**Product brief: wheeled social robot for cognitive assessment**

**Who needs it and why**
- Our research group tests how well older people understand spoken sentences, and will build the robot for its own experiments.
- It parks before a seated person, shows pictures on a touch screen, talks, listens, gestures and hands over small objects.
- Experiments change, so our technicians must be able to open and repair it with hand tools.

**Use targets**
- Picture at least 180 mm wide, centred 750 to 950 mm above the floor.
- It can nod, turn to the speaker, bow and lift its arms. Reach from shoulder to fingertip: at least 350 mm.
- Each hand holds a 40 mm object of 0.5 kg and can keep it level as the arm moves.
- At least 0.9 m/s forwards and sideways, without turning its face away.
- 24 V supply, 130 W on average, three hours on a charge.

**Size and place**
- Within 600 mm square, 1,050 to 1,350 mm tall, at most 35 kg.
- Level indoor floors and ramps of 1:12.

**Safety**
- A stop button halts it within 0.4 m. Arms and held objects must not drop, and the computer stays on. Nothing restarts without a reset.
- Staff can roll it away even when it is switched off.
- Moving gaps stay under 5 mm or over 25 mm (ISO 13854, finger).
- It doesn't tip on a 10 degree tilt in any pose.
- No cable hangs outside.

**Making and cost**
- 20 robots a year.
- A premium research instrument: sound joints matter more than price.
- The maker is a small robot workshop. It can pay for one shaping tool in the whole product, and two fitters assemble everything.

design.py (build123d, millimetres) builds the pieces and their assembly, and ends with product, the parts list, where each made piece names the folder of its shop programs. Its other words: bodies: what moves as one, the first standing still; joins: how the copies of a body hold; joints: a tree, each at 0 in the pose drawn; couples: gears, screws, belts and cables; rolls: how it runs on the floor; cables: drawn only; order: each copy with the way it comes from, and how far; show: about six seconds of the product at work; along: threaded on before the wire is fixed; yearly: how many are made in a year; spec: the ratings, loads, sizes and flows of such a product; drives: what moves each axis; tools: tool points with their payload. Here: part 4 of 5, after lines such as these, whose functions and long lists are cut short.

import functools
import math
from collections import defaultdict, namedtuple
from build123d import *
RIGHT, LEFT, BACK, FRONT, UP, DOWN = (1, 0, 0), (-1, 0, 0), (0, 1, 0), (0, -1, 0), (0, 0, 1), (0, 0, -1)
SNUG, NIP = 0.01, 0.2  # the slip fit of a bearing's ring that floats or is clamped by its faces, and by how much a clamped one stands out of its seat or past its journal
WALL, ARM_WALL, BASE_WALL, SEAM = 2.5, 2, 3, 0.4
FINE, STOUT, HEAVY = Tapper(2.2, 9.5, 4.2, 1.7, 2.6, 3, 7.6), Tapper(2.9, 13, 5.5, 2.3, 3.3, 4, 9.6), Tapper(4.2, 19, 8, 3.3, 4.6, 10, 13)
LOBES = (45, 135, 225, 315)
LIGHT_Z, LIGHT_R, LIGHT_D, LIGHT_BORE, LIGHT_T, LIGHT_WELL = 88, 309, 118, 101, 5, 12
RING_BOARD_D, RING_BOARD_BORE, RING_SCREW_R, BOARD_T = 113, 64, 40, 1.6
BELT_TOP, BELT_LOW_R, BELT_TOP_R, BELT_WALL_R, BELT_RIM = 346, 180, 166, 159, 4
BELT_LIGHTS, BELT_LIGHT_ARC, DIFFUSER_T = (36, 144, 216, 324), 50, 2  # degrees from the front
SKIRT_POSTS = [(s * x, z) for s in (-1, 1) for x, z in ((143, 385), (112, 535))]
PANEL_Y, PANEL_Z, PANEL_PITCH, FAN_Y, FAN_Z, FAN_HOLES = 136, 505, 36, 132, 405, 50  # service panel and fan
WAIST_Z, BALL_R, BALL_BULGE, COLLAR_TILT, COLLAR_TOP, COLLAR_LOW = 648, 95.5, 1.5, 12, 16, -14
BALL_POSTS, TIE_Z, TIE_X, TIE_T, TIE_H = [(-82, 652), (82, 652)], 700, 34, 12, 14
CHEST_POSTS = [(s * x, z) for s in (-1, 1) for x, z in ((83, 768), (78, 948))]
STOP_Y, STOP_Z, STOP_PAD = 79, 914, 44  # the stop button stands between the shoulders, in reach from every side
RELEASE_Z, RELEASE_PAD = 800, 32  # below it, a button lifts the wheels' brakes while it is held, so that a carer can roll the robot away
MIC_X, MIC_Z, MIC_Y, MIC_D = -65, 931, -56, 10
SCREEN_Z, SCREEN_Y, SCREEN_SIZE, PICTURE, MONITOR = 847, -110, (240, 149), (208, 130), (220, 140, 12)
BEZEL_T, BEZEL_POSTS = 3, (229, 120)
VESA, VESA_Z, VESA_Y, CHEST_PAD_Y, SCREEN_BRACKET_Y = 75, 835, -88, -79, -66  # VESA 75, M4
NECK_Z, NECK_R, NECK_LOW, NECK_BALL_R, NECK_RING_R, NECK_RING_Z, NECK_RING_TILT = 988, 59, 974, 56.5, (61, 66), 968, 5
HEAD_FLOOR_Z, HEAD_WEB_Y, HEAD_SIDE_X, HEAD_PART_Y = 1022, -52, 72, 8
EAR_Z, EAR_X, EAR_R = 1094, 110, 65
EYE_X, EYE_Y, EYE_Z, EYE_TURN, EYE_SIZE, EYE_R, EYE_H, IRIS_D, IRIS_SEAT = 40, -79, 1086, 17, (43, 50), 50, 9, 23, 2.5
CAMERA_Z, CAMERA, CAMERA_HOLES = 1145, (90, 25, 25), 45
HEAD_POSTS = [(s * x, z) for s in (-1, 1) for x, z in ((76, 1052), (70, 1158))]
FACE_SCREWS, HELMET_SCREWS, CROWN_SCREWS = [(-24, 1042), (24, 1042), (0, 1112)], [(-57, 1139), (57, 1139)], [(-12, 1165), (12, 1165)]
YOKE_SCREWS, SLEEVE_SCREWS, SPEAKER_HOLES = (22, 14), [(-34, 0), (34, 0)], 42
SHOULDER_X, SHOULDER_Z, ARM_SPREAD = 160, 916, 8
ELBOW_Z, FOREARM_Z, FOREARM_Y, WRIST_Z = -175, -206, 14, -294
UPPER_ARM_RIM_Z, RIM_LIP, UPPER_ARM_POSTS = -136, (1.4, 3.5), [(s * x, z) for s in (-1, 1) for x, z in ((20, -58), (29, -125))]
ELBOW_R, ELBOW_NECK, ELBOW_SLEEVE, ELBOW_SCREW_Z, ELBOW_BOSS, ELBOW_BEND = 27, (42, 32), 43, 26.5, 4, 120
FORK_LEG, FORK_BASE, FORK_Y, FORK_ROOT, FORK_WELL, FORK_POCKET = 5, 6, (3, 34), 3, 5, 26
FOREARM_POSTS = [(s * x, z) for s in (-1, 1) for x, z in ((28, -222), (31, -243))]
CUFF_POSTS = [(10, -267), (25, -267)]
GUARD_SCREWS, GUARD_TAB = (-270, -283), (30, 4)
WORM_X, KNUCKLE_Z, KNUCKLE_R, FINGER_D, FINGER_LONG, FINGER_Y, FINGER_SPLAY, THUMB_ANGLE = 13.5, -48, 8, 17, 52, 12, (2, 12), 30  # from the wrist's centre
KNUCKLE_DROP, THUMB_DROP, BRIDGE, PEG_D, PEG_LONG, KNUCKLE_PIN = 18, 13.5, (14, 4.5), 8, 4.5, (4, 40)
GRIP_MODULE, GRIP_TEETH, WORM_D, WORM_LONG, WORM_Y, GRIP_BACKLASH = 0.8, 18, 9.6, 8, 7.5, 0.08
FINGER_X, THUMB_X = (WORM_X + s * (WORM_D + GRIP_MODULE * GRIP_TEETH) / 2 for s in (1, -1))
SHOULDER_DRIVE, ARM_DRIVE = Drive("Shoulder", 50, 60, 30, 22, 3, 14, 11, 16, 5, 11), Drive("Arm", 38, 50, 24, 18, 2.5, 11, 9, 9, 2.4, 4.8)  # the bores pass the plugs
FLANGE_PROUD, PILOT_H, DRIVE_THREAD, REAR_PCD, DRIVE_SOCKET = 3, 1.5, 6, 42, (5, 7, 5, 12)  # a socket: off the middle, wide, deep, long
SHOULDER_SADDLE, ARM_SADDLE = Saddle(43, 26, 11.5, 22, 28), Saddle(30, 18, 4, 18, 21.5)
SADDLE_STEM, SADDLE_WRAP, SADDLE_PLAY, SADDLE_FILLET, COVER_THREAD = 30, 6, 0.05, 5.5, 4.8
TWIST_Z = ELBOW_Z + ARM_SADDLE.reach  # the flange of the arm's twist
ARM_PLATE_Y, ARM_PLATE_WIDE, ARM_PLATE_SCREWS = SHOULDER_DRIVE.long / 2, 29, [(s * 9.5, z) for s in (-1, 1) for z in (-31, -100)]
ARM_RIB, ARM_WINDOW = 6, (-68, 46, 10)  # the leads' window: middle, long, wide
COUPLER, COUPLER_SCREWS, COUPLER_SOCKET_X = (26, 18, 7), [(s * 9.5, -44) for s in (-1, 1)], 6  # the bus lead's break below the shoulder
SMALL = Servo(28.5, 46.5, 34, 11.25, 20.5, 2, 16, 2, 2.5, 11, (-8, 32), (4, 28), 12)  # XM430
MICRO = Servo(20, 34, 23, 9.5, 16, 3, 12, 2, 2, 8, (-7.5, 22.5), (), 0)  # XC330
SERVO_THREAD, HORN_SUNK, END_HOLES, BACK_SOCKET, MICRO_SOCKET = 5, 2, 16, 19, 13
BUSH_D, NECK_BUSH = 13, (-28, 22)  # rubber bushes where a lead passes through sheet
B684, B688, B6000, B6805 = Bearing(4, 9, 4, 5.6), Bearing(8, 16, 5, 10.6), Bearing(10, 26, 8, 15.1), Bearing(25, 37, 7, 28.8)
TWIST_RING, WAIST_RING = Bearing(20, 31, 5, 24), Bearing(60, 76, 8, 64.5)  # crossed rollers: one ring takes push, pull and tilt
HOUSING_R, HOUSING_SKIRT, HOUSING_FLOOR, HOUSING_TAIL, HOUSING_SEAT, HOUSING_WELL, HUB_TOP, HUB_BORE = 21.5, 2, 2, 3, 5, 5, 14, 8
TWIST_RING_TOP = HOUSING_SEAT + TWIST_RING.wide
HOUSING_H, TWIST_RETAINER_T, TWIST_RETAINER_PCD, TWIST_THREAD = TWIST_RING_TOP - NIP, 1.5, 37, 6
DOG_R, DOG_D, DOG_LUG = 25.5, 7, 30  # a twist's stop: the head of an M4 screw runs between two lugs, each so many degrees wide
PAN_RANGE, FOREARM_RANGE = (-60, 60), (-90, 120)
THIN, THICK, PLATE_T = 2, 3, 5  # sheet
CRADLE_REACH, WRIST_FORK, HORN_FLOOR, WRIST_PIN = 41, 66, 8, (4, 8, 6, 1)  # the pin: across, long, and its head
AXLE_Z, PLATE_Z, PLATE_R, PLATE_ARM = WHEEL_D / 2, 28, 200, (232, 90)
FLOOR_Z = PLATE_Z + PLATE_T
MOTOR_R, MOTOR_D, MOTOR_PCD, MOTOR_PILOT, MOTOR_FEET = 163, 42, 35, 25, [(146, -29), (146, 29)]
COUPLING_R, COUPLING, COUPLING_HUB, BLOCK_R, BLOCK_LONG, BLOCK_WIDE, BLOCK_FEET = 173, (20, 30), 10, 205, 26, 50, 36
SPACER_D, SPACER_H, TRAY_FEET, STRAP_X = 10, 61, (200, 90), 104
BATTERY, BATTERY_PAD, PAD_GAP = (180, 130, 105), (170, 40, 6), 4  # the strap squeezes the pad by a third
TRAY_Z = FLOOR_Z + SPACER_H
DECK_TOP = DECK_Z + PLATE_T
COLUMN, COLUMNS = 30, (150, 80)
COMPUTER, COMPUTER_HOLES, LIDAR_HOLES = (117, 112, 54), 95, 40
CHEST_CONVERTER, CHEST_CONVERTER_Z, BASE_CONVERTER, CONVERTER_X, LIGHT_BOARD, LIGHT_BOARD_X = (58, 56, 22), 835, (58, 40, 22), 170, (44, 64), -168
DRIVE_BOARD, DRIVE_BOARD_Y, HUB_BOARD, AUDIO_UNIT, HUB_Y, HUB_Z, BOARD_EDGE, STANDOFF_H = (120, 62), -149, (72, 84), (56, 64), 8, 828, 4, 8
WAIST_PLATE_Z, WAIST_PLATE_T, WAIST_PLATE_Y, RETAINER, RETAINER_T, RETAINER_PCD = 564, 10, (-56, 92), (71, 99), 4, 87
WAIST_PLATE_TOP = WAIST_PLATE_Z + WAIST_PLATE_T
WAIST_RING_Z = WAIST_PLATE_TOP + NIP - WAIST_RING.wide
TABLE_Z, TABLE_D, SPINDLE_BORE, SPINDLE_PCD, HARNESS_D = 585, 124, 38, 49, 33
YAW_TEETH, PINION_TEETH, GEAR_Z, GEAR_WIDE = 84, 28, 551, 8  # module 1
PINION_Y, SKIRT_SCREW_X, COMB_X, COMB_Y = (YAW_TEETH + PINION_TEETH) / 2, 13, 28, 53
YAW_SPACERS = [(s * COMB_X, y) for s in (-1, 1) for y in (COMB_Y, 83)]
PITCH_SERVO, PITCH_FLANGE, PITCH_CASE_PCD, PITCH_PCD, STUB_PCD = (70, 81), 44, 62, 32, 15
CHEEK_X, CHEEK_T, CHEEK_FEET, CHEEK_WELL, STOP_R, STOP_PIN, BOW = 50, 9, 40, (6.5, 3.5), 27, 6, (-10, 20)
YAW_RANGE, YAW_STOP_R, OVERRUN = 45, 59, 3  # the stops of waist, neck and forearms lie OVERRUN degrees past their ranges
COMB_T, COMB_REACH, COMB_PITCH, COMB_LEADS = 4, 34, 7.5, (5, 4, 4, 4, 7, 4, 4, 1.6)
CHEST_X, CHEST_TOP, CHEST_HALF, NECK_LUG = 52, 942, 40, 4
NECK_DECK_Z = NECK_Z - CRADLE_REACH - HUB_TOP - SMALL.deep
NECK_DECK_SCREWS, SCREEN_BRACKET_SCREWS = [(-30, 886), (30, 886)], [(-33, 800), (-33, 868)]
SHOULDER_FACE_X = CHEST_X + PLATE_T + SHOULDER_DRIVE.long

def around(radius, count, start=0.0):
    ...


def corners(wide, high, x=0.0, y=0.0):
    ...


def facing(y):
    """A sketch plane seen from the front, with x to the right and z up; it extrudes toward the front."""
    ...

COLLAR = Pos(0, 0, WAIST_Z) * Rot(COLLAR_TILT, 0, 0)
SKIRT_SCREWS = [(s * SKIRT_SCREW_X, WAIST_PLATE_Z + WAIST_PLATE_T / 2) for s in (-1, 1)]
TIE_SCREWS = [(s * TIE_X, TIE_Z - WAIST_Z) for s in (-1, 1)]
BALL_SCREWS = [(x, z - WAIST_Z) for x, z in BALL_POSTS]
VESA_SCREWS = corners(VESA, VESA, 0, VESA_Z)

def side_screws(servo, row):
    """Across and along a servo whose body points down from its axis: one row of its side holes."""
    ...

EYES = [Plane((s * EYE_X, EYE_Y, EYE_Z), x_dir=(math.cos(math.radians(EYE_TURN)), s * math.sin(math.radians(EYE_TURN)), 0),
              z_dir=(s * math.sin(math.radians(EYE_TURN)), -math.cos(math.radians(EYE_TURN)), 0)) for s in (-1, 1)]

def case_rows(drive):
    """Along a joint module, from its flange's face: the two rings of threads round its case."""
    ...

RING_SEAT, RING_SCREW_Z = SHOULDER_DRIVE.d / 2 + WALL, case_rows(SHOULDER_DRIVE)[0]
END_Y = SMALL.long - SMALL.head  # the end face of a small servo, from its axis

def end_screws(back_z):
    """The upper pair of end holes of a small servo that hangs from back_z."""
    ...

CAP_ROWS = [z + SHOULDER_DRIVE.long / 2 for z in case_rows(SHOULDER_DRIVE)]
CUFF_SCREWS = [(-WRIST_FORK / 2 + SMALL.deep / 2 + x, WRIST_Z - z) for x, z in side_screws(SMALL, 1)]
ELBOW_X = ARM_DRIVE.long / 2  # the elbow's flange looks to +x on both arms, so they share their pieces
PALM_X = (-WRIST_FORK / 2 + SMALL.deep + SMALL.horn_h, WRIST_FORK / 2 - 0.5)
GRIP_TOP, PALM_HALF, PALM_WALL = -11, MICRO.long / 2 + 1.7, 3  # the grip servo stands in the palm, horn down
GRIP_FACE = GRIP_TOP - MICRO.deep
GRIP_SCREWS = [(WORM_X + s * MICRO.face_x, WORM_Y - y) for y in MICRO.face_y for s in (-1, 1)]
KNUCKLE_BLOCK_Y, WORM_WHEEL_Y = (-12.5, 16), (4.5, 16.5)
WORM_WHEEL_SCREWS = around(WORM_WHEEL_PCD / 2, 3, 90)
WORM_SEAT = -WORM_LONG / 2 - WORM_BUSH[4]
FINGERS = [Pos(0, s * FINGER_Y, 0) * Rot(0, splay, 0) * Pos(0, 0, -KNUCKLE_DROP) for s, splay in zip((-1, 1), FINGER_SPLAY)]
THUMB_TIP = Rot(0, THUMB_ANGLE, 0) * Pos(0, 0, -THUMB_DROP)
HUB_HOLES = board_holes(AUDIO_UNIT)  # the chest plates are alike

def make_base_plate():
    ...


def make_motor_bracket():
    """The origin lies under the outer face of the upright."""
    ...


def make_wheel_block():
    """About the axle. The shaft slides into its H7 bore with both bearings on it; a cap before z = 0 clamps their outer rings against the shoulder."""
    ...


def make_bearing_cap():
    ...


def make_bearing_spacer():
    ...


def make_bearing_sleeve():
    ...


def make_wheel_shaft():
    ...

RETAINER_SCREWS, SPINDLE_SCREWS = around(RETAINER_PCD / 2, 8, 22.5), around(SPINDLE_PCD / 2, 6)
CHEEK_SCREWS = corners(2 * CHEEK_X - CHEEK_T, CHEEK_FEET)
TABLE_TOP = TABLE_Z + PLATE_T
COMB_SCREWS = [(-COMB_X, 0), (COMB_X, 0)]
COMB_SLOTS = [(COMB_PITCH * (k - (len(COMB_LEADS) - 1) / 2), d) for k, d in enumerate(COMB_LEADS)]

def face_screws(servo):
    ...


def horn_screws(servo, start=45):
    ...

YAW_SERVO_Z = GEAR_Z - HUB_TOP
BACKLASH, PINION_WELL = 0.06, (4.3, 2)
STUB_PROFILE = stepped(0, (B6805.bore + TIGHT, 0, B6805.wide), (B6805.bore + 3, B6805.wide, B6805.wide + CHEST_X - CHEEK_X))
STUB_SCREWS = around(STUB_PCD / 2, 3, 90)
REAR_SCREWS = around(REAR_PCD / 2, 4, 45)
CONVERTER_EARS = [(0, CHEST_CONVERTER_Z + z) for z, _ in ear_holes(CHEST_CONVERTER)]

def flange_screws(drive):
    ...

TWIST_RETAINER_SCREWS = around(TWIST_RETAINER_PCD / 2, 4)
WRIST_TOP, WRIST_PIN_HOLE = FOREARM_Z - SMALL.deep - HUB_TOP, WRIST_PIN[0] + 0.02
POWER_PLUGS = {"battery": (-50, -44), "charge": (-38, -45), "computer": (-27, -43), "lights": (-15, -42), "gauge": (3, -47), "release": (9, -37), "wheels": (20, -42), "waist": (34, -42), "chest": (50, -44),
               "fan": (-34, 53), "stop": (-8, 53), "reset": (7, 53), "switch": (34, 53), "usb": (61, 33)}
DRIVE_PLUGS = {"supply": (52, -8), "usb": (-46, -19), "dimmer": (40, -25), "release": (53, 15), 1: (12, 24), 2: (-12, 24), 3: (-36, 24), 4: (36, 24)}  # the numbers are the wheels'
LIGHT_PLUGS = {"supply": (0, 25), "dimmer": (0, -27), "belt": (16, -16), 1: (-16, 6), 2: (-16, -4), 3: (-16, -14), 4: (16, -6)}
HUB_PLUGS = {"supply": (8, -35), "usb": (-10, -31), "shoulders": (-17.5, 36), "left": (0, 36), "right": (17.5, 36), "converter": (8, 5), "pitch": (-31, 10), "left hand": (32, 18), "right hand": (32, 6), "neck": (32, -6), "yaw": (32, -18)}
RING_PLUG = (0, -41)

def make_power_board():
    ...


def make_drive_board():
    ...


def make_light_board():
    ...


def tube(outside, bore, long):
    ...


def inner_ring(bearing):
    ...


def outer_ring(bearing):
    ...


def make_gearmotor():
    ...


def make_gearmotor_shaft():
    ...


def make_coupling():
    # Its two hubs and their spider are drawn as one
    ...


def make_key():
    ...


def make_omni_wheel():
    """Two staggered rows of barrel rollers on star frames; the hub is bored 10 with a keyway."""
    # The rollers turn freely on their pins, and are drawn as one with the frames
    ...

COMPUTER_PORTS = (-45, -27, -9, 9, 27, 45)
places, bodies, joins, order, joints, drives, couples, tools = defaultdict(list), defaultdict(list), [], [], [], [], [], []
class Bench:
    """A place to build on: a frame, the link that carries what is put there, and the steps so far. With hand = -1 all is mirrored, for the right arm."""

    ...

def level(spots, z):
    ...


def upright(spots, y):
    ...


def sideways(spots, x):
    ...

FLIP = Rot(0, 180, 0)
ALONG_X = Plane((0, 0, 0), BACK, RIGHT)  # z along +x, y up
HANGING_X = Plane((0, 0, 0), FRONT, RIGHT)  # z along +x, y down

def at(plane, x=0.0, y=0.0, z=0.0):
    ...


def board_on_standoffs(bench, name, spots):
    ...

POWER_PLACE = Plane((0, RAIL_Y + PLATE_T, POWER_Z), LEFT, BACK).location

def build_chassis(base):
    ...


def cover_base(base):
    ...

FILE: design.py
def build_waist(base):
    waist = base.aside("waist")
    plate = waist.put("Waist plate", UP, Pos(0, 0, WAIST_PLATE_Z))
    waist.bearing("Waist crossed roller", Pos(0, 0, WAIST_RING_Z), UP, inner="waist yaw")
    waist.bearing("Bearing 688", Pos(0, PINION_Y, WAIST_PLATE_TOP - B688.wide), UP, plate, inner="yaw pinion")
    waist.put("Bearing retainer", UP, Pos(0, 0, WAIST_PLATE_TOP + NIP))
    waist.screws("Button screw M3x10", level(RETAINER_SCREWS, WAIST_PLATE_TOP + NIP + RETAINER_T), UP)
    waist.put("Yaw spindle", UP, Pos(0, 0, WAIST_RING_Z), "waist yaw")
    waist.put("Dowel 6x26", UP, Pos(0, -YAW_STOP_R, WAIST_PLATE_Z), join=(plate, "press"))
    wheel = waist.put("Yaw wheel", DOWN, Pos(0, 0, GEAR_Z), "waist yaw")
    waist.put("Wheel cable bush", DOWN, Pos(0, 0, GEAR_Z) * FLIP, "waist yaw", (wheel, "press"))
    drive = waist.aside("yaw drive")
    foot = WAIST_PLATE_Z - SPACER_H
    drive.put("Yaw servo plate", UP, Pos(0, PINION_Y, foot - THICK))
    servo = drive.at(Pos(0, PINION_Y, YAW_SERVO_Z))
    servo.servo(SMALL, "waist yaw", 45, ratio=0.9 * YAW_TEETH / PINION_TEETH, link="yaw pinion")
    servo.screws("Button screw M2.5x6", level(face_screws(SMALL), -SMALL.deep - THICK), DOWN)
    twist_joint(servo, "yaw pinion")
    pinion = servo.put("Yaw pinion", UP, Pos(0, 0, HUB_TOP), "yaw pinion")
    servo.at(link="yaw pinion").screws("Cap screw M2x20", level(horn_screws(SMALL), HUB_TOP + GEAR_WIDE - PINION_WELL[1]), UP)
    drive.step([drive.copy("Spacer", Pos(x, y, foot)) for x, y in YAW_SPACERS], UP)
    drive.put("Harness comb", DOWN, Pos(0, COMB_Y, foot - THICK) * Rot(180, 0, 0))
    drive.screws("Cap screw M4x12", level(YAW_SPACERS[::2], foot - THICK - COMB_T), DOWN)
    drive.screws("Cap screw M4x10", level(YAW_SPACERS[1::2], foot - THICK), DOWN)
    waist.bring(drive, DOWN)  # the pinion's journal places it; then its screws are tightened
    waist.screws("Cap screw M4x20", level(YAW_SPACERS, WAIST_PLATE_TOP), UP)
    table = waist.aside("turntable", "waist yaw")
    driven = table.at(at(ALONG_X, CHEEK_X - CHEEK_T, 0, WAIST_Z))
    driven.put("Drive cheek", UP)
    pair = driven.step([driven.copy("Waist pitch servo"), driven.copy("Waist pitch flange", link="waist pitch")], DOWN)
    driven.screws("Cap screw M3x12", level(around(PITCH_CASE_PCD / 2, 6), CHEEK_T - CHEEK_WELL[1]), UP)
    idle = table.at(Rot(0, 0, 180) * at(ALONG_X, CHEEK_X - CHEEK_T, 0, WAIST_Z))
    cheek_copy = idle.put("Idler cheek", UP)
    idle.put("Dowel 6x16", UP, Pos(0, -STOP_R, 0), join=(cheek_copy, "press"))
    disc = table.aside("disc")
    disc.put("Table cable bush", UP, Pos(0, 0, TABLE_TOP), join=(disc.put("Turntable", UP, Pos(0, 0, TABLE_Z)), "press"))
    table.bring(disc, DOWN)
    table.screws("Cap screw M4x12", level(CHEEK_SCREWS, TABLE_Z), DOWN)
    waist.bring(table, UP)
    waist.at(link="waist yaw").screws("Cap screw M4x40", level(SPINDLE_SCREWS, GEAR_Z), DOWN)
    base.bring(waist, UP)
    base.screws("Cap screw M8x25", level(corners(*COLUMNS), WAIST_PLATE_TOP), UP)
    base.hinge("waist yaw", "base", (0, 0, WAIST_RING_Z + WAIST_RING.wide / 2), UP, (-YAW_RANGE, YAW_RANGE))
    base.hinge("yaw pinion", "base", (0, PINION_Y, YAW_SERVO_Z), UP)
    base.hinge("waist pitch", "waist yaw", (0, 0, WAIST_Z), RIGHT, BOW)
    couples.append({"follows": "yaw pinion", "drive": "waist yaw", "ratio": -YAW_TEETH / PINION_TEETH, "between": [pinion, wheel]})
    drives.append({"joint": "waist pitch", "by": pair, "rated": 14.6, "peak": 31, "speed": 30, "brake": True})


def twist_joint(bench, joint, retainer="Twist retainer"):
    """On a small servo's face: housing, crossed roller ring and hub. Nothing is pressed, so it all lifts off for a change of servo."""
    bench.put("Twist housing", UP)
    bench.screws("Button screw M2.5x5", level(face_screws(SMALL)[:2], HOUSING_FLOOR), UP)
    bench.screws("Button screw M2.5x6", level(face_screws(SMALL)[2:], HOUSING_TAIL), UP)
    bench.put("Horn spacer", UP, link=joint)
    bench.bearing("Twist crossed roller", Pos(0, 0, HOUSING_SEAT), UP, inner=joint)
    top = TWIST_RING_TOP + TWIST_RETAINER_T
    bench.put(retainer, UP, Pos(0, 0, TWIST_RING_TOP) if bench.hand > 0 else Pos(0, 0, top) * FLIP)
    bench.screws("Button screw M2.5x6", level(TWIST_RETAINER_SCREWS, top), UP)
    bench.put("Twist hub", UP, link=joint)


def on_twist_hub(hub, name, dog_x, turn=0):
    """A bent bracket gets its dog, and is screwed through the hub to the horn."""
    bracket = hub.aside(f"{hub.link} bracket")
    bracket.nuts(4, [(dog_x, 0, THIN)], UP, bracket.put(name, UP, Rot(0, 0, turn)))
    bracket.screws("Cap screw M4x6", [(dog_x, 0, 0)], DOWN)
    hub.bring(bracket, UP)
    hub.screws("Cap screw M2x16", level(horn_screws(SMALL), THIN), UP)


def cradle_screws(hub, row, long, seat=THIN, sides=(-1, 1)):
    for s in sides:
        hub.screws(f"Button screw M2.5x{long}", [(x, s * (SMALL.wide / 2 + seat), CRADLE_REACH + z) for x, z in side_screws(SMALL, row)], (0, s, 0))


def saddled(bench, drive, joint, speed, turn=0, bush=True):
    """bench: at the module's flange, with the saddle's foot toward -y. bush: leads come in through the foot."""
    size, foot, side = (SHOULDER_SADDLE, "Cap screw M3x16", "Button screw M3x8") if drive is SHOULDER_DRIVE else (ARM_SADDLE, "Button screw M2.5x8", "Button screw M2.5x6")
    middle = bench.at(Pos(0, 0, -drive.long / 2))
    seat = middle.put(f"{drive.name} saddle", BACK)
    if bush:
        middle.put(f"{drive.name} cable bush", BACK, Plane((0, size.floor - size.reach, 0), z_dir=BACK), join=(seat, "press"))
    middle.screws(foot, upright(flange_screws(drive), size.floor - size.reach), BACK)
    bench.module(drive, joint, speed, turn)
    for s in (-1, 1):
        bench.screws(side, [(s * size.flat, 0, z) for z in case_rows(drive)], (s, 0, 0))


SIDES = {1: "left", -1: "right"}
SHOULDER = Plane((SHOULDER_FACE_X, 0, SHOULDER_Z), UP, RIGHT)
ARM = Pos(SHOULDER_X, 0, SHOULDER_Z) * Rot(0, -ARM_SPREAD, 0)


def build_chest(chest):
    for hand, side in SIDES.items():
        joint = f"{side} shoulder pitch"
        plate = chest.aside(f"{side} chest plate")
        plate.put("Chest plate", UP, at(ALONG_X, hand * (CHEST_X + PLATE_T / 2) - PLATE_T / 2, 0, WAIST_Z))
        outward = Bench(chest.link, hand=hand, steps=plate.steps)
        module = outward.at(SHOULDER)
        module.module(SHOULDER_DRIVE, joint, 90)
        module.screws("Button screw M3x10", level(REAR_SCREWS, -SHOULDER_DRIVE.long - PLATE_T), DOWN)
        module.put("Shoulder ring", UP)
        for s in (-1, 1):
            module.screws("Button screw M3x6", [(0, s * RING_SEAT, RING_SCREW_Z)], (0, s, 0))
        saddled(outward.at(Plane((SHOULDER_X, ARM_PLATE_Y, SHOULDER_Z), UP, BACK), joint), SHOULDER_DRIVE, f"{side} shoulder roll", 90, -ARM_SPREAD)
        outward.hinge(joint, "waist pitch", (SHOULDER_FACE_X, 0, SHOULDER_Z), LEFT, (-40, 180))
        face = outward.at(at(ALONG_X, CHEST_X + PLATE_T, HUB_Y, HUB_Z))
        if hand > 0:
            board_on_standoffs(face, "Hub board", HUB_HOLES)
        else:
            face.put("Audio unit", UP)
            face.screws("Button screw M3x6", level(HUB_HOLES, THIN), UP)
            outward.put("Converter 12 V", LEFT, Plane((CHEST_X, 0, CHEST_CONVERTER_Z), UP, LEFT))
            outward.screws("Cap screw M4x6", sideways(CONVERTER_EARS, CHEST_X - THIN), LEFT)
            stub = outward.at(at(ALONG_X, CHEEK_X - B6805.wide, 0, WAIST_Z))
            idler = stub.aside("stub axle")
            axle = idler.put("Stub axle", UP)  # the bearing is pressed on by its inner ring, while the outer one is free
            joins.append([idler.bearing("Bearing 6805", Location(), DOWN, outer="waist yaw"), axle, "press"])
            stub.bring(idler, DOWN)
            stub.screws("Cap screw M4x12", level(STUB_SCREWS, STUB_PROFILE[-1][1] + PLATE_T), UP)
        chest.bring(plate, (hand, 0, 0))
    outer = CHEST_X + PLATE_T
    chest.screws("Cap screw M4x12", sideways([(y, WAIST_Z + z) for y, z in around(PITCH_PCD / 2, 6)], outer), RIGHT)
    chest.put("Waist tie", FRONT, Pos(0, 0, TIE_Z))
    chest.put("Harness comb", BACK, Pos(0, 0, TIE_Z + TIE_H / 2))
    chest.screws("Cap screw M4x10", level(COMB_SCREWS, TIE_Z + TIE_H / 2 + COMB_T), UP)
    neck = chest.aside("neck")
    deck = neck.put("Neck deck", UP, Pos(0, 0, NECK_DECK_Z) * FLIP)
    neck.put("Cable bush", UP, Pos(-NECK_BUSH[0], NECK_BUSH[1], NECK_DECK_Z), join=(deck, "press"))
    for s in (-1, 1):
        neck.nuts(4, sideways(NECK_DECK_SCREWS, s * (CHEST_X - THICK)), (-s, 0, 0), deck)
    pan = neck.at(Pos(0, 0, NECK_DECK_Z + SMALL.deep))
    pan.servo(SMALL, "neck pan", 90)
    pan.screws("Button screw M2.5x6", level(face_screws(SMALL), -SMALL.deep - THICK), DOWN)
    twist_joint(pan, "neck pan", "Neck stop ring")
    hub = pan.at(Pos(0, 0, HUB_TOP), "neck pan")
    on_twist_hub(hub, "Servo cradle", DOG_R, 90)
    hub.at(at(HANGING_X, SMALL.deep / 2, 0, CRADLE_REACH)).servo(SMALL, "neck tilt", 60, True, FRONT)
    cradle_screws(hub, 1, 5)
    tilt = neck.at(Pos(0, 0, NECK_Z), "neck tilt")
    yoke = tilt.aside("head yoke").at(Pos(0, 0, HEAD_FLOOR_Z - NECK_Z) * FLIP)
    yoke.nuts(3, level(corners(*YOKE_SCREWS), THIN), UP, yoke.put("Head yoke", DOWN))
    tilt.bring(yoke, UP)
    for s in (-1, 1):
        tilt.screws("Cap screw M2x4", sideways(horn_screws(SMALL), s * (SMALL.deep / 2 + SMALL.horn_h + THIN)), (s, 0, 0))
    chest.bring(neck, BACK)
    chest.put("Screen bracket", FRONT, at(Plane((0, 0, 0), LEFT, BACK), 0, SCREEN_BRACKET_Y, VESA_Z))
    for s in (-1, 1):
        chest.screws("Cap screw M4x12", [(s * outer, 0, TIE_Z)], (s, 0, 0))
        chest.screws("Cap screw M4x10", sideways(NECK_DECK_SCREWS, s * outer), (s, 0, 0))
        chest.screws("Cap screw M4x8", sideways(SCREEN_BRACKET_SCREWS, s * (outer + THICK)), (s, 0, 0))
    chest.hinge("neck pan", "waist pitch", (0, 0, NECK_DECK_Z + SMALL.deep + TWIST_RING_TOP), UP, PAN_RANGE)
    chest.hinge("neck tilt", "neck pan", (0, 0, NECK_Z), RIGHT, (-25, 25))
    chest.put("Neck ring", UP)
    chest.screws("Button screw M2.5x8", [(s * (CHEST_X + PLATE_T / 2), 0, CHEST_TOP + NECK_LUG) for s in (-1, 1)], UP, 120)
    ball = chest.at(Pos(0, 0, NECK_Z - CRADLE_REACH), "neck pan")
    for s in (-1, 1):
        ball.step([ball.copy("Neck ball", Pos(0, 0, CRADLE_REACH) * Rot(0, 0, 90 - 90 * s))], UP, last=(0, 2 * s, 0))
        cradle_screws(ball, 0, 8, THIN + THICK, (s,))

def build_hand(wrist, side):
    """wrist: at the wrist's centre, on the cuff's link."""
    pitch, grip, thumb, turning = (f"{side} {name}" for name in ("wrist pitch", "grip", "thumb", "grip worm"))
    gear, mesh = wrist.aside(f"{side} worm gear", pitch), Pos(WORM_X, WORM_Y, KNUCKLE_Z)
    servo = gear.at(Plane((WORM_X, WORM_Y, GRIP_FACE), RIGHT, DOWN))
    servo.servo(MICRO, grip, 20, ratio=0.3 * GRIP_TEETH, link=turning)
    servo.at(link=turning).screws("Cap screw M2x4", level(horn_screws(MICRO), MICRO.horn_h), UP)
    worm = gear.put("Grip worm", DOWN, mesh, turning)
    housing = gear.aside(f"{side} knuckle block")
    block = housing.put("Knuckle block", UP, Pos(WORM_X, 0, 0))
    housing.put("Worm bush", UP, mesh * Pos(0, 0, WORM_SEAT), join=(block, "press"))
    gear.bring(housing, DOWN)
    gear.screws("Cap screw M2x6", level(GRIP_SCREWS, GRIP_FACE - PALM_WALL), DOWN)
    wheels = {}
    for link, name, x, way, seats in ((grip, "Knuckle", FINGER_X, RIGHT, FINGERS), (thumb, "Thumb", THUMB_X, LEFT, [THUMB_TIP])):
        jaw = gear.aside(f"{link} fork", link).at(Pos(x, 0, KNUCKLE_Z))
        fork = jaw.put(f"{name} {side}", UP)
        wheels[link] = jaw.put("Worm wheel", UP, facing(WORM_WHEEL_Y[1]))
        jaw.screws("Cap screw M2x8", upright(WORM_WHEEL_SCREWS, KNUCKLE_PIN[1] / 2), BACK)
        for seat in map(jaw.at, seats):
            seat.put("Finger sleeve", DOWN, join=(seat.put("Finger", DOWN, join=(fork, "glue")), "glue"))
        gear.bring(jaw, way)
        gear.put("Dowel 4x40", FRONT, Pos(x, 0, KNUCKLE_Z) * facing(KNUCKLE_PIN[1] / 2).location, join=(block, "glue"))
    hand = wrist.aside(f"{side} hand")
    hand.at(at(Plane((0, 0, 0), BACK, RIGHT), PALM_X[0] - SMALL.horn_h)).servo(SMALL, pitch, 150)
    palm = hand.put(f"Palm {side}", RIGHT, link=pitch)
    hand.at(link=pitch).screws("Cap screw M2x10", sideways(horn_screws(SMALL), PALM_X[0] + HORN_FLOOR), RIGHT)
    hand.bearing("Bearing 684", at(ALONG_X, PALM_X[1] - B684.wide), RIGHT, palm, outer=pitch, join="glue")
    hand.bring(gear, DOWN)
    hand.at(link=pitch).screws("Cap screw M2x6", level(GRIP_SCREWS, GRIP_TOP + PALM_WALL), UP)
    wrist.bring(hand, DOWN)
    wrist.hinge(pitch, wrist.link, (PALM_X[0], 0, 0), LEFT, (-45, 45))
    wrist.hinge(grip, pitch, (FINGER_X, 0, KNUCKLE_Z), BACK, (-16, 14))
    wrist.hinge(turning, pitch, (WORM_X, WORM_Y, KNUCKLE_Z), UP)
    wrist.hinge(thumb, pitch, (THUMB_X, 0, KNUCKLE_Z), BACK, (-14, 16))
    couples.append({"follows": turning, "drive": grip, "ratio": -wrist.hand * GRIP_TEETH, "between": [worm, wheels[grip]]})
    couples.append({"follows": thumb, "drive": turning, "ratio": wrist.hand / GRIP_TEETH, "between": [wheels[thumb], worm]})
    tools.append({"on": palm, "at": wrist.point((WORM_X, 0, KNUCKLE_Z - 40)), "payload_kg": 0.5})


def build_arm(hand, side):
    pitch, roll, twist, elbow, turn = (f"{side} {name}" for name in ("shoulder pitch", "shoulder roll", "arm twist", "elbow", "forearm twist"))
    fitted = Bench(roll, ARM, hand)
    forearm = fitted.aside(f"{side} forearm", elbow)
    fork = forearm.put("Forearm fork", UP, Pos(0, 0, FOREARM_Z))
    forearm.put("Fork cable bush", UP, Pos(0, FOREARM_Y + BACK_SOCKET, FOREARM_Z + FORK_BASE), join=(fork, "press"))
    servo = forearm.at(Pos(0, FOREARM_Y, FOREARM_Z - SMALL.deep) * FLIP)
    servo.servo(SMALL, turn, 150)
    servo.screws("Button screw M2.5x6", level(face_screws(SMALL), -SMALL.deep - THICK), DOWN)
    twist_joint(servo, turn, "Forearm stop ring")
    on_twist_hub(servo.at(Pos(0, 0, HUB_TOP), turn), "Wrist fork", -DOG_R)
    wrist = forearm.at(Pos(0, FOREARM_Y, WRIST_Z), turn)
    build_hand(wrist, side)
    leg = WRIST_FORK / 2 + THIN
    wrist.screws("Button screw M2.5x5", sideways(face_screws(SMALL), -leg), LEFT)
    wrist.put("Clevis pin", RIGHT, at(ALONG_X, leg), travel=40)
    wrist.put("Hand guard", RIGHT, Pos(0, 0, -WRIST_Z) * Rot(0, 0, -90))
    wrist.screws("Cap screw M2x4", [(leg + THIN, 0, z - WRIST_Z) for z in GUARD_SCREWS], RIGHT)

    arm = fitted.aside(f"{side} arm")
    plate = arm.put("Upper arm plate", UP, facing(ARM_PLATE_Y))
    arm.put("Shoulder cable bush", BACK, Plane((0, ARM_PLATE_Y + PLATE_T, 0), z_dir=BACK), join=(plate, "press"))
    arm.put("Bus coupler", FRONT, facing(ARM_PLATE_Y - ARM_RIB).location * Pos(0, COUPLER_SCREWS[0][1]))
    arm.screws("Button screw M2.5x6", upright(COUPLER_SCREWS, ARM_PLATE_Y - ARM_RIB - BOARD_T), FRONT)
    saddled(arm.at(Plane((0, 0, TWIST_Z), RIGHT, DOWN)), ARM_DRIVE, twist, 120, bush=False)
    saddled(arm.at(Plane((hand * ELBOW_X, 0, ELBOW_Z), (0, -hand, 0), (hand, 0, 0)), twist), ARM_DRIVE, elbow, 120)
    ball = arm.at(Pos(0, 0, ELBOW_Z), twist)
    for s, name in ((-1, "Elbow front"), (1, "Elbow rear")):
        ball.put(name, (0, s, 0))
        ball.screws("Button screw M2.5x8", [(0, s * (SADDLE_STEM / 2 + ELBOW_BOSS), ELBOW_SCREW_Z)], (0, s, 0))
    arm.bring(forearm, DOWN, last=(hand * (PILOT_H + 0.5), 0, 0))
    ball.at(link=elbow).screws("Button screw M2.5x8", sideways(flange_screws(ARM_DRIVE), hand * (ELBOW_X + THICK)), (hand, 0, 0))
    fitted.bring(arm, BACK)
    fitted.screws("Button screw M3x10", upright(flange_screws(SHOULDER_DRIVE), ARM_PLATE_Y + PLATE_T), BACK)
    cap = Bench(pitch, Pos(SHOULDER_X, 0, SHOULDER_Z), hand)
    cap.put("Shoulder cap", FRONT, Rot(0, 90 - 90 * hand, 0))
    cap.screws("Button screw M3x10", [(SHOULDER_DRIVE.d / 2 + PLATE_T, y, 0) for y in CAP_ROWS], RIGHT)
    fitted.hinge(roll, pitch, (0, 0, 0), FRONT, (-ARM_SPREAD, 90 - ARM_SPREAD))
    fitted.hinge(twist, roll, (0, 0, TWIST_Z), UP, (-135, 60))
    fitted.hinge(elbow, twist, (0, 0, ELBOW_Z), LEFT, (0, ELBOW_BEND))
    fitted.hinge(turn, elbow, (0, FOREARM_Y, WRIST_TOP + THIN), UP, FOREARM_RANGE)


def cover_arm(hand, side):
    arm = Bench(f"{side} shoulder roll", ARM, hand)
    for half, way, inward, screw, spots in (("rear", BACK, FRONT, "Button screw M2.5x6", upright(ARM_PLATE_SCREWS, ARM_PLATE_Y + PLATE_T + THIN)),
                                            ("front", FRONT, BACK, "Tapping screw 2.2x9.5", upright(UPPER_ARM_POSTS, FINE.floor))):
        cover = arm.aside(f"{side} upper arm {half}")
        shell = cover.put(f"Upper arm {half} {side}", way)
        cover.put(f"Arm rim {half}", inward, join=(shell, "glue"))
        arm.bring(cover, way)
        arm.screws(screw, spots, BACK, 80)
    for link, front, rear, fixed, y, spots in ((f"{side} elbow", "Forearm front", "Forearm rear", end_screws(FOREARM_Z), END_Y, FOREARM_POSTS),
                                               (f"{side} forearm twist", f"Cuff front {side}", f"Cuff rear {side}", CUFF_SCREWS, SMALL.wide / 2, CUFF_POSTS)):
        limb = arm.at(link=link)
        limb.put(rear, BACK)
        limb.screws("Button screw M2.5x5", upright(fixed, FOREARM_Y + y + THIN), BACK)
        limb.put(front, FRONT)
        limb.screws("Tapping screw 2.2x9.5", upright(spots, FOREARM_Y + FINE.floor), BACK, 80)


def through_panel(bench, name, d, spot):
    panel = bench.at(Plane(spot, z_dir=BACK))
    panel.put(name, UP)
    panel.put(f"Panel nut M{d}", DOWN, Pos(0, 0, -WALL - 3))


def cover_body(base, chest):
    ball = chest.at(Pos(0, 0, WAIST_Z))
    ball.put("Waist ball front", FRONT)
    ball.put("Waist ball rear", BACK)
    ball.screws("Tapping screw 4.2x25", upright(TIE_SCREWS, TIE_T / 2 + 4), BACK, 120)
    ball.screws("Tapping screw 2.9x13", upright(BALL_SCREWS, STOUT.floor), BACK, 120)
    front, back = base.aside("skirt front"), base.aside("skirt back")
    for half, name, turn in ((front, "Skirt front", 0), (back, "Skirt rear", 180)):
        skirt = half.put(name, UP)
        half.at(COLLAR * Rot(0, 0, turn)).put("Waist collar", UP, join=(skirt, "glue"))
    base.bring(front, FRONT)
    for name, x in (("Main switch", -PANEL_PITCH), ("Reset button", 0), ("Charge socket", PANEL_PITCH)):
        through_panel(back, name, 16, (x, PANEL_Y, PANEL_Z))
    fan = back.at(Plane((0, FAN_Y, FAN_Z), RIGHT, FRONT))
    fan.put("Fan", UP)
    fan.screws("Tapping screw 2.9x13", level(corners(FAN_HOLES, FAN_HOLES), 6), UP)
    base.bring(back, BACK)
    base.screws("Cap screw M4x12", upright(SKIRT_SCREWS, WAIST_PLATE_Y[1] + 4), BACK)
    base.screws("Tapping screw 2.9x13", upright(SKIRT_POSTS, STOUT.floor), BACK, 160)
    breast = chest.aside("breast")
    cover = breast.put("Chest front", FRONT)
    breast.put("Microphone", BACK, Plane((MIC_X, MIC_Y + 1, MIC_Z), z_dir=FRONT), join=(cover, "press"))
    chest.bring(breast, FRONT)
    screen = chest.aside("screen").at(Pos(0, 0, SCREEN_Z))
    screen.put("Screen tray", BACK)
    screen.put("Touch screen", FRONT)
    screen.put("Screen bezel", FRONT)
    screen.screws("Tapping screw 2.2x9.5", upright(corners(*BEZEL_POSTS), SCREEN_Y + BEZEL_T + 6 + FINE.floor), BACK)
    chest.bring(screen, FRONT)
    chest.screws("Cap screw M4x30", upright(VESA_SCREWS, SCREEN_BRACKET_Y + THICK), BACK, 160)
    spine = chest.aside("chest back")
    spine.put("Chest rear", BACK)
    through_panel(spine, "Stop button", 22, (0, STOP_Y, STOP_Z))
    through_panel(spine, "Brake release button", 16, (0, STOP_Y, RELEASE_Z))
    chest.bring(spine, BACK)
    chest.screws("Tapping screw 2.9x13", upright(CHEST_POSTS, STOUT.floor), BACK, 120)


def build_head(head):
    core = head.aside("head core")
    core.put("Head frame", UP, Plane((0, HEAD_WEB_Y, HEAD_FLOOR_Z), LEFT, BACK))
    core.put("Neck sleeve", DOWN)
    core.screws("Tapping screw 2.2x9.5", level(SLEEVE_SCREWS, HEAD_FLOOR_Z + THIN), UP)
    behind = HEAD_WEB_Y + THIN
    core.put("Depth camera", FRONT, Plane((0, HEAD_WEB_Y, CAMERA_Z), RIGHT, FRONT))
    core.screws("Button screw M3x5", [(s * CAMERA_HOLES / 2, behind, CAMERA_Z) for s in (-1, 1)], BACK)
    for s in (-1, 1):
        ear = core.at(Plane((s * HEAD_SIDE_X, HEAD_PART_Y, EAR_Z), BACK, (s, 0, 0)))
        ear.put("Speaker", UP)
        ear.screws("Cap screw M2x20", [(x * SPEAKER_HOLES / 2, 0, 17) for x in (-1, 1)], UP)
    head.bring(core, UP)
    head.screws("Button screw M3x6", level(corners(*YOKE_SCREWS), HEAD_FLOOR_Z + THIN), UP)
    head.put("Helmet front", FRONT)
    face = head.aside("face")
    plate = face.put("Face plate", FRONT)
    for eye in map(face.at, EYES):
        ball = eye.put("Eyeball", UP, join=(plate, "glue"))
        eye.put("Iris", UP, Pos(0, 0, IRIS_SEAT), join=(ball, "glue"))
        eye.put("Eyelid", UP, join=(ball, "glue"))
    head.bring(face, FRONT)
    head.put("Crown", UP)
    head.screws("Tapping screw 2.2x9.5", upright(FACE_SCREWS + HELMET_SCREWS + CROWN_SCREWS, behind), BACK)
    head.put("Helmet rear", BACK)
    head.screws("Tapping screw 2.9x13", upright(HEAD_POSTS, HEAD_PART_Y + STOUT.floor), BACK, 120)


BASE, CHEST, HEAD = Bench("base"), Bench("waist pitch"), Bench("neck tilt")
build_chassis(BASE)
cover_base(BASE)
build_waist(BASE)
build_chest(CHEST)
for hand_sign, side_name in SIDES.items():
    build_arm(hand_sign, side_name)
    cover_arm(hand_sign, side_name)
cover_body(BASE, CHEST)
build_head(HEAD)


# ======================================================================== the harness
# Rails
#   24 V pack, 20 Ah -> power board, 30 A fuse. The charge socket reaches the pack through a 7.5 A fuse. A press on the main switch pulls in relay K1, and the board's supervisor
#     holds it until the computer has shut down, after a second press or on a low pack. The supervisor reads the pack's gauge, and reports charge, rails and stop to the computer by USB.
#   24 V on (K1): 7.5 A fuse -> 19 V 5 A converter -> computer; 3 A fuse -> light board, 5 V 2 A -> four ring boards, four belt strips; 3 A fuse -> supervisor, fan and stop circuit.
#     The pack reaches 29.2 V on charge. The logic's 5 V regulators take 42 V, the lights' 32 V.
#   24 V drives (K2 and K3 in series, 30 A each): 15 A fuse -> drive board; 10 A fuse -> waist pitch servo; 20 A fuse -> hub board.
#     The stop button's two contacts, and the charge socket's, feed the latch K4, and that the coils of K2 and K3. A stop cuts the drives, all brakes close, and the computer stays on.
#     Nothing restarts until the reset button is pressed: the supervisor then fills the drives' capacitors from the latch, for 0.3 s through 15 ohm, and closes K2 and K3 if neither is welded.
#     What the motors feed back while the relays are open goes into a 145 W clamp on the drive board, which holds the rail under 34 V.
#   Hub board: three chains of joint modules, each with a 10 A fuse, 10 A plugs and cores of 0.75 mm2 in FEP: both shoulder pitches (4.2 A at their ratings, 9.2 A at their peaks),
#     and each arm's roll, twist and elbow (4.5 A, 9.4 A). A 7 A fuse for the 12 V 10 A converter.
#   12 V: four chains, each with a 3 A fuse for its 3 A plugs: the two forearms (servos limited to 1.1, 1.1 and 0.22 A), the neck (twice 1.1 A) and the waist yaw (1.1 A).
#   5 V USB from the computer: lidar, depth camera, touch screen, audio unit, and the data of the power, drive and hub boards.
# Drivers and inputs
#   Wheel motors: one DRV8874 each on the drive board (2.5 A, limited to 3.6 A); motor, brake and encoder share an eight-core lead. The board lifts the brakes only while it drives,
#     and clears its speeds when its rail falls. The brakes pull 85 N together, and stop the robot from full speed in about 0.2 m without tipping it.
#   Brake release button: pack -> 1 A fuse, ahead of all relays -> two cores of the stop button's six-core lead -> power board -> drive board, where it feeds the four brakes' coils and nothing else.
#     It works in a stop, on charge and switched off; the supervisor shuts down with a tenth of the charge left, so it works with a flat pack too.
#   Joint modules: driver, absolute encoder and brake inside; a flat four-core lead (ground, 24 V, RS-485) runs from the hub board and on from module to module.
#   Bus servos: driver and absolute encoder inside; flat three-core leads (ground, 12 V, TTL data) run from the hub board and on from servo to servo.
#   The arms' leads come with their plugs on, 8.6 and 7.5 across the corners. Each is drawn through its hollow shaft, the modules' lead first, before the next module slides into its saddle.
#     An arm unplugs at its twist module and its bus coupler, a forearm at its servo.
#   Waist pitch servo: own 24 V lead and an RS-485 lead from the hub board. It and the joint modules release their brakes themselves.
#   Microphone and speakers: audio unit. Lights: dimmed by the drive board through the light board's transistor.
#   One plated hole of the power board ties the ground to the frame, through its brass standoff.
# The leads' plugs, and the ties that hold them to posts, columns and brackets, aren't drawn
cables = []
BUS, CHAIN = 1.6, 1.8  # thickness of the flat leads of the bus servos and of the joint modules
CORES = {BUS: 3, CHAIN: 4}
BOARD_TOP = STANDOFF_H + BOARD_T


def lead(d, *legs, finish="black rubber"):
    """Each leg is a bench and the spots on it that the lead passes."""
    links, spots = zip(*((bench.link, Vector(bench.point(spot))) for bench, *leg in legs for spot in leg))
    runs = [(b - a).normalized() for a, b in zip(spots, spots[1:])]
    ways = [(a + b).normalized() for a, b in zip(runs[:1] + runs, runs + runs[-1:])]
    cables.append({"d": d, "finish": finish, **({"cores": CORES[d]} if d in CORES else {}), "through": [[link, [round(v, 2) for v in spot], [round(v, 3) for v in way]] for link, spot, way in zip(links, spots, ways)]})


def plug(bench, plugs, name, high=0):
    """high: where a lead leaves its plug sideways."""
    return bench, (*plugs[name], BOARD_TOP + high)


def arc(radius, z, *angles):
    return [(*around(radius, 1, angle)[0], z) for angle in angles]


TABLE, NECK = Bench("waist yaw"), Bench("neck pan")
power = functools.partial(plug, BASE.at(POWER_PLACE), POWER_PLUGS)
wheels = functools.partial(plug, BASE.at(Pos(0, DRIVE_BOARD_Y, FLOOR_Z)), DRIVE_PLUGS)
lights = functools.partial(plug, BASE.at(Pos(LIGHT_BOARD_X, 0, FLOOR_Z)), LIGHT_PLUGS)
bus = functools.partial(plug, CHEST.at(at(ALONG_X, CHEST_X + PLATE_T, HUB_Y, HUB_Z)), HUB_PLUGS)
RED = "#b3261e rubber"


def port(number, side=1):
    """A socket of the computer, at its back or its front, and the first of the lead."""
    x, y = COMPUTER_PORTS[number], COMPUTER[1] / 2
    return BASE, (x, side * (y - 5), DECK_TOP + 30), (x, side * (y + 6), DECK_TOP + 30 + 2 * side)


def back_along(leg):
    return leg[0], *leg[:0:-1]


def wire_skirt():
    """The leads of the skirt's back have a loop, so that it can be laid aside while they are plugged in."""
    end = lambda x: (x, PANEL_Y - 31, PANEL_Z)
    lead(3, (BASE, end(-PANEL_PITCH), (-39, 96, 501), (-52, 90, 484), (-70, 96, 439), (-58, 103, 410), (-37, 105, 432), (-37, 98, 460), (-34, 82, 471)), power("switch"))
    lead(3, (BASE, end(0), (-4, 98, 500), (-12, 96, 488), (-31, 101, 445), (-23, 105, 410), (-1, 104, 432), (-8, 98, 460), (-7, 82, 471)), power("reset"))
    lead(5, (BASE, end(PANEL_PITCH), (41, 94, 501), (58, 83, 486), (78, 90, 440), (66, 105, 396), (43, 99, 377), (37, 84, 372)), power("charge"), finish=RED)
    lead(3, (BASE, (22, FAN_Y - 8, FAN_Z + 29), (26, 121, 449), (37, 116, 452), (52, 110, 435), (61, 102, 434), (66, 95, 446), (49, 96, 466), (35, 83, 471)), power("fan"))


def wire_base():
    pack = lambda x: (x, BATTERY[1] / 2 - 5, TRAY_Z + THICK + 70)
    lead(8, (BASE, pack(30), (30, 80, 170), (30, 104, 194), (32, 112, 265), (46, 118, 330), (51, 108, 364), (50, 85, 375)), power("battery"), finish=RED)
    lead(3, (BASE, pack(12), (12, 74, 169), (10, 88, 190), (0, 102, 265), (-3, 100, 345), (-3, 93, 366), (-3, 80, 371)), power("gauge"))
    lead(5, power("computer"), (BASE, (27, 84, 374), (26, 104, 358), (16, 124, 265), (40, 138, 200), (125, 122, 140), (178, 66, 80), (183, 42, 52), (183, 28, 46)), finish=RED)
    lead(4, (BASE, (157, 28, 46), (157, 42, 51), (162, 70, 84), (144, 98, 150), (96, 120, 205), (38, 128, 232), (24, 124, 268), (38, 94, 294), (45, 70, 301), port(5)[1]), finish=RED)
    lead(6, power("wheels"), (BASE, (-20, 86, 375), (-20, 108, 356), (-20, 114, 265), (-6, 122, 170), (60, 122, 132), (108, 90, 125), (122, 40, 125), (122, -40, 125), (108, -96, 122), (75, -140, 100), (53, -156, 68)),
         wheels("supply"), finish=RED)
    lead(3, power("release"), (BASE, (-9, 82, 382), (-9, 100, 368), (-10, 110, 330), (-10, 110, 265), (0, 120, 177), (60, 120, 140), (106, 89, 133), (120, 40, 133), (120, -40, 133), (106, -94, 130), (72, -126, 102), (54, -134, 68)),
         wheels("release"))
    lead(3, power("lights"), (BASE, (15, 82, 375), (14, 100, 360), (2, 120, 265), (-34, 136, 200), (-122, 114, 130), (-165, 62, 95), (-168, 29, 65)), lights("supply"), finish=RED)
    lead(3, wheels("dimmer"), (BASE, (38, -178, 66), (-20, -182, 95), (-115, -120, 104), (-164, -62, 90), (-168, -31, 62)), lights("dimmer"))
    lead(4, port(0), (BASE, (-52, 78, 308), (-72, 86, 335), (-88, 82, 385), (-88, 78, 434), (-75, 73, 449)), power("usb", 2))
    lead(4, port(2, -1), (BASE, (-10, -80, 288), (-14, -90, 262), (-35, -120, 170), (-48, -158, 80)), wheels("usb"))
    lead(4, port(3, -1), (BASE, (6, -90, 291), (1, -110, 286), (0, -123, 286)))
    runs = {1: [(1, 57, 74), (-8, 47, 87), (1, 0, 88), (8, -60, 84), (12, -106, 78), (12, -123, 60)], 2: [(-58, 0, 72), (-50, -18, 86), (-30, -40, 88), (-12, -80, 84), (-12, -108, 76), (-12, -123, 60)],
            3: [(-10, -70, 62), (-24, -98, 71), (-34, -117, 63)], 4: [(67, -9, 72), (76, -20, 85), (64, -50, 90), (42, -90, 84), (36, -120, 66)]}
    for number, angle in enumerate(LOBES, 1):
        lead(5, (BASE.at(Rot(0, 0, angle)), (MOTOR_R - 117, 14, AXLE_Z), (MOTOR_R - 117, 26, AXLE_Z + 1)), (BASE, *runs[number]), wheels(number))
    ways = {1: [(-186, 8, 80), *arc(196, 146, 160, 125, 90, 62)], 2: [(-192, -2, 80), *arc(204, 138, 160, 146)], 3: [(-188, -17, 80), *arc(202, 138, 202, 214)], 4: [(-156, -10, 80), *arc(188, 150, 208, 240, 270, 298)]}
    for number, angle in enumerate(LOBES, 1):
        floor = LIGHT_R - LIGHT_WELL + BOARD_T
        lead(3, lights(number), (BASE, *ways[number]), (BASE.at(Rot(0, 0, angle)), (232, 0, 144), (270, 0, 139), (286, 0, 118), (290, 0, 90), (301, 0, 68), (302, 0, 55), (floor, 0, LIGHT_Z + RING_PLUG[1])))
    for core, finish in ((0, RED), (1, "black rubber")):  # two single cores run from strip to strip
        out, z = 0.7 + 1.2 * core, 315 + core
        pads = [(BASE.at(Rot(0, 0, a)), (s * out, -BELT_WALL_R - 1.5, 321), (s * out, -BELT_WALL_R - 1, 317.6), (s * out, -BELT_WALL_R + 4, 315), (s * 10, -150 - core, z)) for a in BELT_LIGHTS[::-1] for s in (1, -1)]
        lead(1, lights("belt"), (BASE, *((x + 2 * core, y, h) for x, y, h in ((-150, -22, 80), (-168, -24, 200), (-174, -20, 272), (-135, -40, 293), (-95, -90, 304), (-74, -122, z)))), back_along(pads[0]), finish=finish)
        for k, (start, end) in enumerate(zip(BELT_LIGHTS[:0:-1], BELT_LIGHTS[-2::-1])):
            lead(1, pads[2 * k + 1], (BASE, *arc(150 + core, z, *range(start - 102, end - 84, -12))), back_along(pads[2 * k + 2]), finish=finish)


def upper_comb(slot):
    return CHEST, *((COMB_SLOTS[slot][0], COMB_REACH, TIE_Z + TIE_H / 2 + z) for z in (-9, COMB_T / 2, COMB_T + 9))


def through_waist(slot, x, y):
    """From a slot of the lower comb up the yaw bearing's bore at x, y, then behind the pitch servo, in a bow that gives for both joints, to the same slot of the upper comb."""
    row, comb = COMB_SLOTS[slot][0], WAIST_PLATE_Z - SPACER_H - THICK
    return ((BASE, (row, 30, 450), *((row, COMB_Y - COMB_REACH, comb + z) for z in (-16, -COMB_T / 2, 8)), (x, y, 553)),
            (TABLE, (x, y, 582), ((x + row) / 2, 17 + y / 2, 603 - y / 2), (row, 46, 618), (row, 62, 650)), (CHEST, (row, 46, 677)), upper_comb(slot))


def wire_chest():
    rise = lambda n: (BASE, *((COMPUTER_PORTS[n], y, z) for y, z in ((75, 309), (77, 324), (61, 337), (44, 356))))
    lead(7, power("chest"), (BASE, (-54, 86, 373), (-56, 106, 360), (-45, 114, 340), (-28, 101, 327), (-18, 70, 333), (-16, 40, 340), (-6, 24, 366), (2, 26, 405)), *through_waist(4, 4, -3),
         (CHEST, (12, 21, 748), (54, 4, 760), (66, 6, 771), (70.5, 11, 783)), bus("supply", 5), finish=RED)
    lead(4, port(4), rise(4), *through_waist(5, 7, 6), (CHEST, (20, 26, 757), (49, -3, 764), (66, -6, 772), (71, -4, 783)), bus("usb"))
    lead(4, port(3), rise(3), *through_waist(3, 0, 8), (CHEST, (0, 20, 765), (0, -20, 822), (0, -62, VESA_Z), (0, VESA_Y - 4, VESA_Z)))
    lead(4, port(1), rise(1), *through_waist(1, -7, 6), (CHEST, (-28, 16, 745), (-52, 2, 764), (-66, 6, 786), (-68, 8, 807)))
    lead(4, port(2), rise(2), *through_waist(2, -3, -2), (CHEST, (4, 34, 780), (26, 24, 870), (28, 22, 900), (27, 21, 930)), (NECK, (22, 26, 953), (17, 30, 980)),
         (HEAD, (12, 30, 1022), (6, 18, 1075), (0, -12, 1132), (0, -40, CAMERA_Z), (0, HEAD_WEB_Y - 4, CAMERA_Z)))
    lead(5, power("waist"), (BASE, (-34, 87, 372), (-34, 97, 357), (-34, 88, 338), (-33, 58, 338), (-31, 43, 364)), through_waist(0, -10, -3)[0],
         (TABLE, (-10, -3, 582), (-20, 14, 603), (-29, 50, 605), (-32, 69, 630), (-30, 56, 650), (-28, 31, 651)), finish=RED)
    lead(4, power("stop"), (BASE, (8, 84, 470), (7, 99, 453), (6, 100, 400), (7, 98, 356), (16, 76, 342), (17, 49, 346), (21, 39, 400)), *through_waist(6, 11, 0),
         (CHEST, (26, 42, 770), (42, 45, 815), (42, 46, 840), (38, 47, 851), (29, 47, 855), (20, 47, 851), (16, 48, 840), (17, 48, 800), (0, 48, 783), (-19, 48, 800), (-24, 47, 840), (-23, 47, 880), (-20, 48, 902), (-9, STOP_Y - 30, STOP_Z)))
    lead(3, (CHEST, (9, STOP_Y - 30, STOP_Z), (17, 56, 907), (16, 69, 888), (13, 70, 840), (11, 66, 816), (6, STOP_Y - 28, RELEASE_Z + 2)))
    lead(CHAIN, bus("shoulders"), (CHEST, (76, -8, 864.5), (85, 6, 870), (83, 32, 887), (71, 34, 905), (63, 22, 911)), finish=RED)
    lead(CHAIN, (CHEST, (63, 22, 921), (66, 33, 921), (63, 48, 912), (50, 59, 896), (20, 63, 884), (-20, 63, 882), (-60, 56, 887), (-71, 34, 905), (-63, 22, 911)), finish=RED)
    lead(BUS, bus("pitch"), (CHEST, (74, -23, 834), (80, -12, 812), (78, 30, 792), (62, 48, 778), (10, 50, 750), (-22, 40, 730)), back_along(upper_comb(0)), (TABLE, (-26, 56, 672), (-23, 44, 650), (-22, 31, 645)))
    lead(BUS, bus("yaw"), (CHEST, (72, 42, 807), (73, 47, 798), (56, 48, 776), (26, 35, 741)), back_along(upper_comb(7)),
         (TABLE, (25, 65, 661), (30, 48, 618), (27, 14, 606), (16, 0, 600), (11, -5, 584)), (BASE, (11, -5, 545), (22, 2, 526), (28, 22, 520), (19, 42, 520), (21, 62, 520), (17, 70, 520), (11, 72, 520)))
    lead(BUS, bus("neck"), (CHEST, (71, 45, 822), (71, 51, 826), (54, 51, 846), (30, 44, 896), (24, 32, 910), (20, 18, 915), (11, 16, 916)))
    lead(BUS, (CHEST, (-11, 16, 916), (-20, 15, 918), (-26, 8, 930)), (NECK, (-26, 18, 947), (-9, 25, 955), (0, 25, 964), (0, 20, 971), (0, 11, 972)))
    lead(5, bus("converter"), (CHEST, (78, 21, 831), (86, 35, 828), (78, 55, 828), (50, 60, 828), (0, 61, 832), (-32, 48, 835), (-40, CHEST_CONVERTER[1] / 2 - 1, CHEST_CONVERTER_Z)), finish=RED)
    lead(3, (CHEST, (-68, -8, 849), (-68, -14, 862), (-68, -34, 895), (-66, -45, 925), (MIC_X, MIC_Y + 1, MIC_Z)))
    for s in (-1, 1):
        lead(3, (CHEST, (-68 + 2 * s, 22 + 3 * s, 849), (-68 + 3 * s, 30, 866), (-56 + 3 * s, 48, 885), (-32 + 3 * s, 46, 908), (-20 + 3 * s, 31 + s, 938)), (NECK, (-16 + 3 * s, 26, 958), (-16 + 3 * s, 32, 982)),
             (HEAD, (-12 + 4 * s, 30, 1022), (s * 25 - 8, 30, 1050), (s * 66, 18, 1060), (s * 78, 12, 1070), (s * 79, 10, 1080)))


ARM_FEEDS = {"left": [(76, 10, 864.5), (83, 24, 870), (76, 46, 878), (56, 53, 894)], "right": [(76, 27, 864), (82, 40, 865), (66, 56, 868), (0, 61, 874), (-36, 55, 892)],
             "left hand": [(70.5, 43, 848.5), (71, 49, 856), (50, 48, 890)], "right hand": [(70.5, 44, 836), (70, 50.5, 839.5), (50, 54, 848), (0, 54, 866), (-38, 48, 894)]}

def wire_arm(hand, side):
    """The modules' chain and the forearm's bus lead pass the shoulder and the twist on their axes, through the hollow shafts. The bus lead has a loop of 50 at the elbow and of 45 in the forearm."""
    chest = Bench("waist pitch", Pos(0, 0, SHOULDER_Z), hand)
    hub = chest.at(link=f"{side} shoulder pitch")
    upper, elbow, forearm, cuff, palm = (Bench(f"{side} {name}", ARM, hand) for name in ("shoulder roll", "arm twist", "elbow", "forearm twist", "wrist pitch"))
    alike = lambda *spots: (elbow, *((hand * x, y, z) for x, y, z in spots))  # both elbows look to +x
    lead(CHAIN, bus(side), (CHEST, *ARM_FEEDS[side]), (chest, (42, 42, -7), (38, 27, 2), (38, 11, 2), (45, 2.5, 2), (57, 0, 2)),
         (hub, (116.5, 0, 1.5), (127, -0.5, 1.5), (131.5, -5, 2.5), (133, -15.5, 5), (137, -25, 5)), finish=RED)
    lead(CHAIN, (hub, (137, -23, -5), (139.5, -32.5, -4.5), (147.5, -37, -3.5), (157.5, -33.5, -2), (161, -25, -1)),
         (upper, (1.5, 25.5, 0), (1.5, 35, -2), (2, 39, -9), (2.5, 37.5, -29.5), (2.5, 37, -55), (2.5, 29, -76), (4, 19, -88), (5, 16.5, -100)), finish=RED)
    lead(CHAIN, (upper, (-5, 16.5, -100), (-5, 16.5, -91), (-3.5, 10, -84), (0, 3, -89), (0.5, 1.2, -100)), (elbow, (0, 1.2, -135)), alike((0, 1, -147), (-4, 2.5, -153), (-14.5, 6, -156), (-21, 5, -159)), finish=RED)
    lead(BUS, bus(f"{side} hand"), (CHEST, *ARM_FEEDS[f"{side} hand"]), (chest, (42, 28, -7), (42, 6, -3.5), (55, -0.5, -1.5)),
         (hub, (119.5, 0.5, -2), (128, -1, -2.5), (132, -10, -3), (131.5, -24, -1), (137, -33, 0), (148, -36, 1), (157, -32.5, 2.5), (159.5, -25, 2)),
         (upper, (-1.5, 26.5, 2), (-2, 36.5, -1), (-2.5, 38, -11), (-2.5, 37.5, -40), (-2.5, 37, -58), (-2.5, 32, -68), (-4, 23.5, -69), (-COUPLER_SOCKET_X, 20, -62), (-COUPLER_SOCKET_X, 19.7, -54)))
    lead(BUS, (upper, (COUPLER_SOCKET_X, 19.7, -54), (COUPLER_SOCKET_X, 19, -63), (5, 10, -70), (1, -1, -78), (-0.5, -1.5, -96.5)), (elbow, (0, -2, -141.5)),
         alike((0.5, -1.5, -149.5), (8, 3, -154.5), (11.5, 11, -157.5), (11.5, 18, -165), (11.5, 21, -176), (8, 18, -184.5), (1.5, 20.5, -188.5)),
         (forearm, (1, 26, -193.5), (10, 28.5, -196.5), (20, 32, -197), (20, 41, -197), (10, 43, -195), (2, 37, -194), (0, 33, -201), (0, 33, -209)))
    lead(BUS, (forearm, (-12, 30, -223), (-17, 33, -226), (-20, 44, -229), (-25, 46, -232), (-29, 38, -233), (-30, 15, -233), (-30, -3, -236), (-29, -7, -243)),
         (cuff, (-27, -7, -251), (-24, -7, -260), (-18, -7, -270), (-16, -4, -276), (-16, 2, -278)))
    lead(BUS, (cuff, (-16, 26, -278), (-14, 33, -280), (-2, 39, -283), (16, 38, -289)), (palm, (26, 30, -298), (27, 26, -305), (27, 18, -313), (26, 11, -316.5), (21, 8.5, -316.5)))


wire_skirt()
wire_base()
wire_chest()
for hand_sign, side_name in SIDES.items():
    wire_arm(hand_sign, side_name)


def copies(name, piece):
    return [place * piece for place in places[name]]


if __name__ == "__main__":
    assembly = Compound(children=[
        *copies("Base plate", make_base_plate()),  # Base plate
        *copies("Motor bracket", make_motor_bracket()),  # Motor bracket
        *copies("Gearmotor", make_gearmotor()),  # Gearmotor
        *copies("Gearmotor shaft", make_gearmotor_shaft()),  # Gearmotor shaft
        *copies("Wheel block", make_wheel_block()),  # Wheel block
        *copies("Bearing 6000 outer ring", outer_ring(B6000)),  # Bearing 6000 outer ring
        *copies("Bearing 6000 inner ring", inner_ring(B6000)),  # Bearing 6000 inner ring
        *copies("Bearing spacer", make_bearing_spacer()),  # Bearing spacer
        *copies("Bearing sleeve", make_bearing_sleeve()),  # Bearing sleeve
        *copies("Bearing cap", make_bearing_cap()),  # Bearing cap
        *copies("Wheel shaft", make_wheel_shaft()),  # Wheel shaft
        *copies("Shaft spacer", tube(14, 10.1, BLOCK_R - COUPLING_R - COUPLING[1])),  # Shaft spacer
        *copies("Coupling", make_coupling()),  # Coupling
        *copies("Key", make_key()),  # Key
        *copies("Omni wheel", make_omni_wheel()),  # Omni wheel
        *copies("Power board", make_power_board()),  # Power board
        *copies("Drive board", make_drive_board()),  # Drive board
        *copies("Light board", make_light_board()),  # Light board
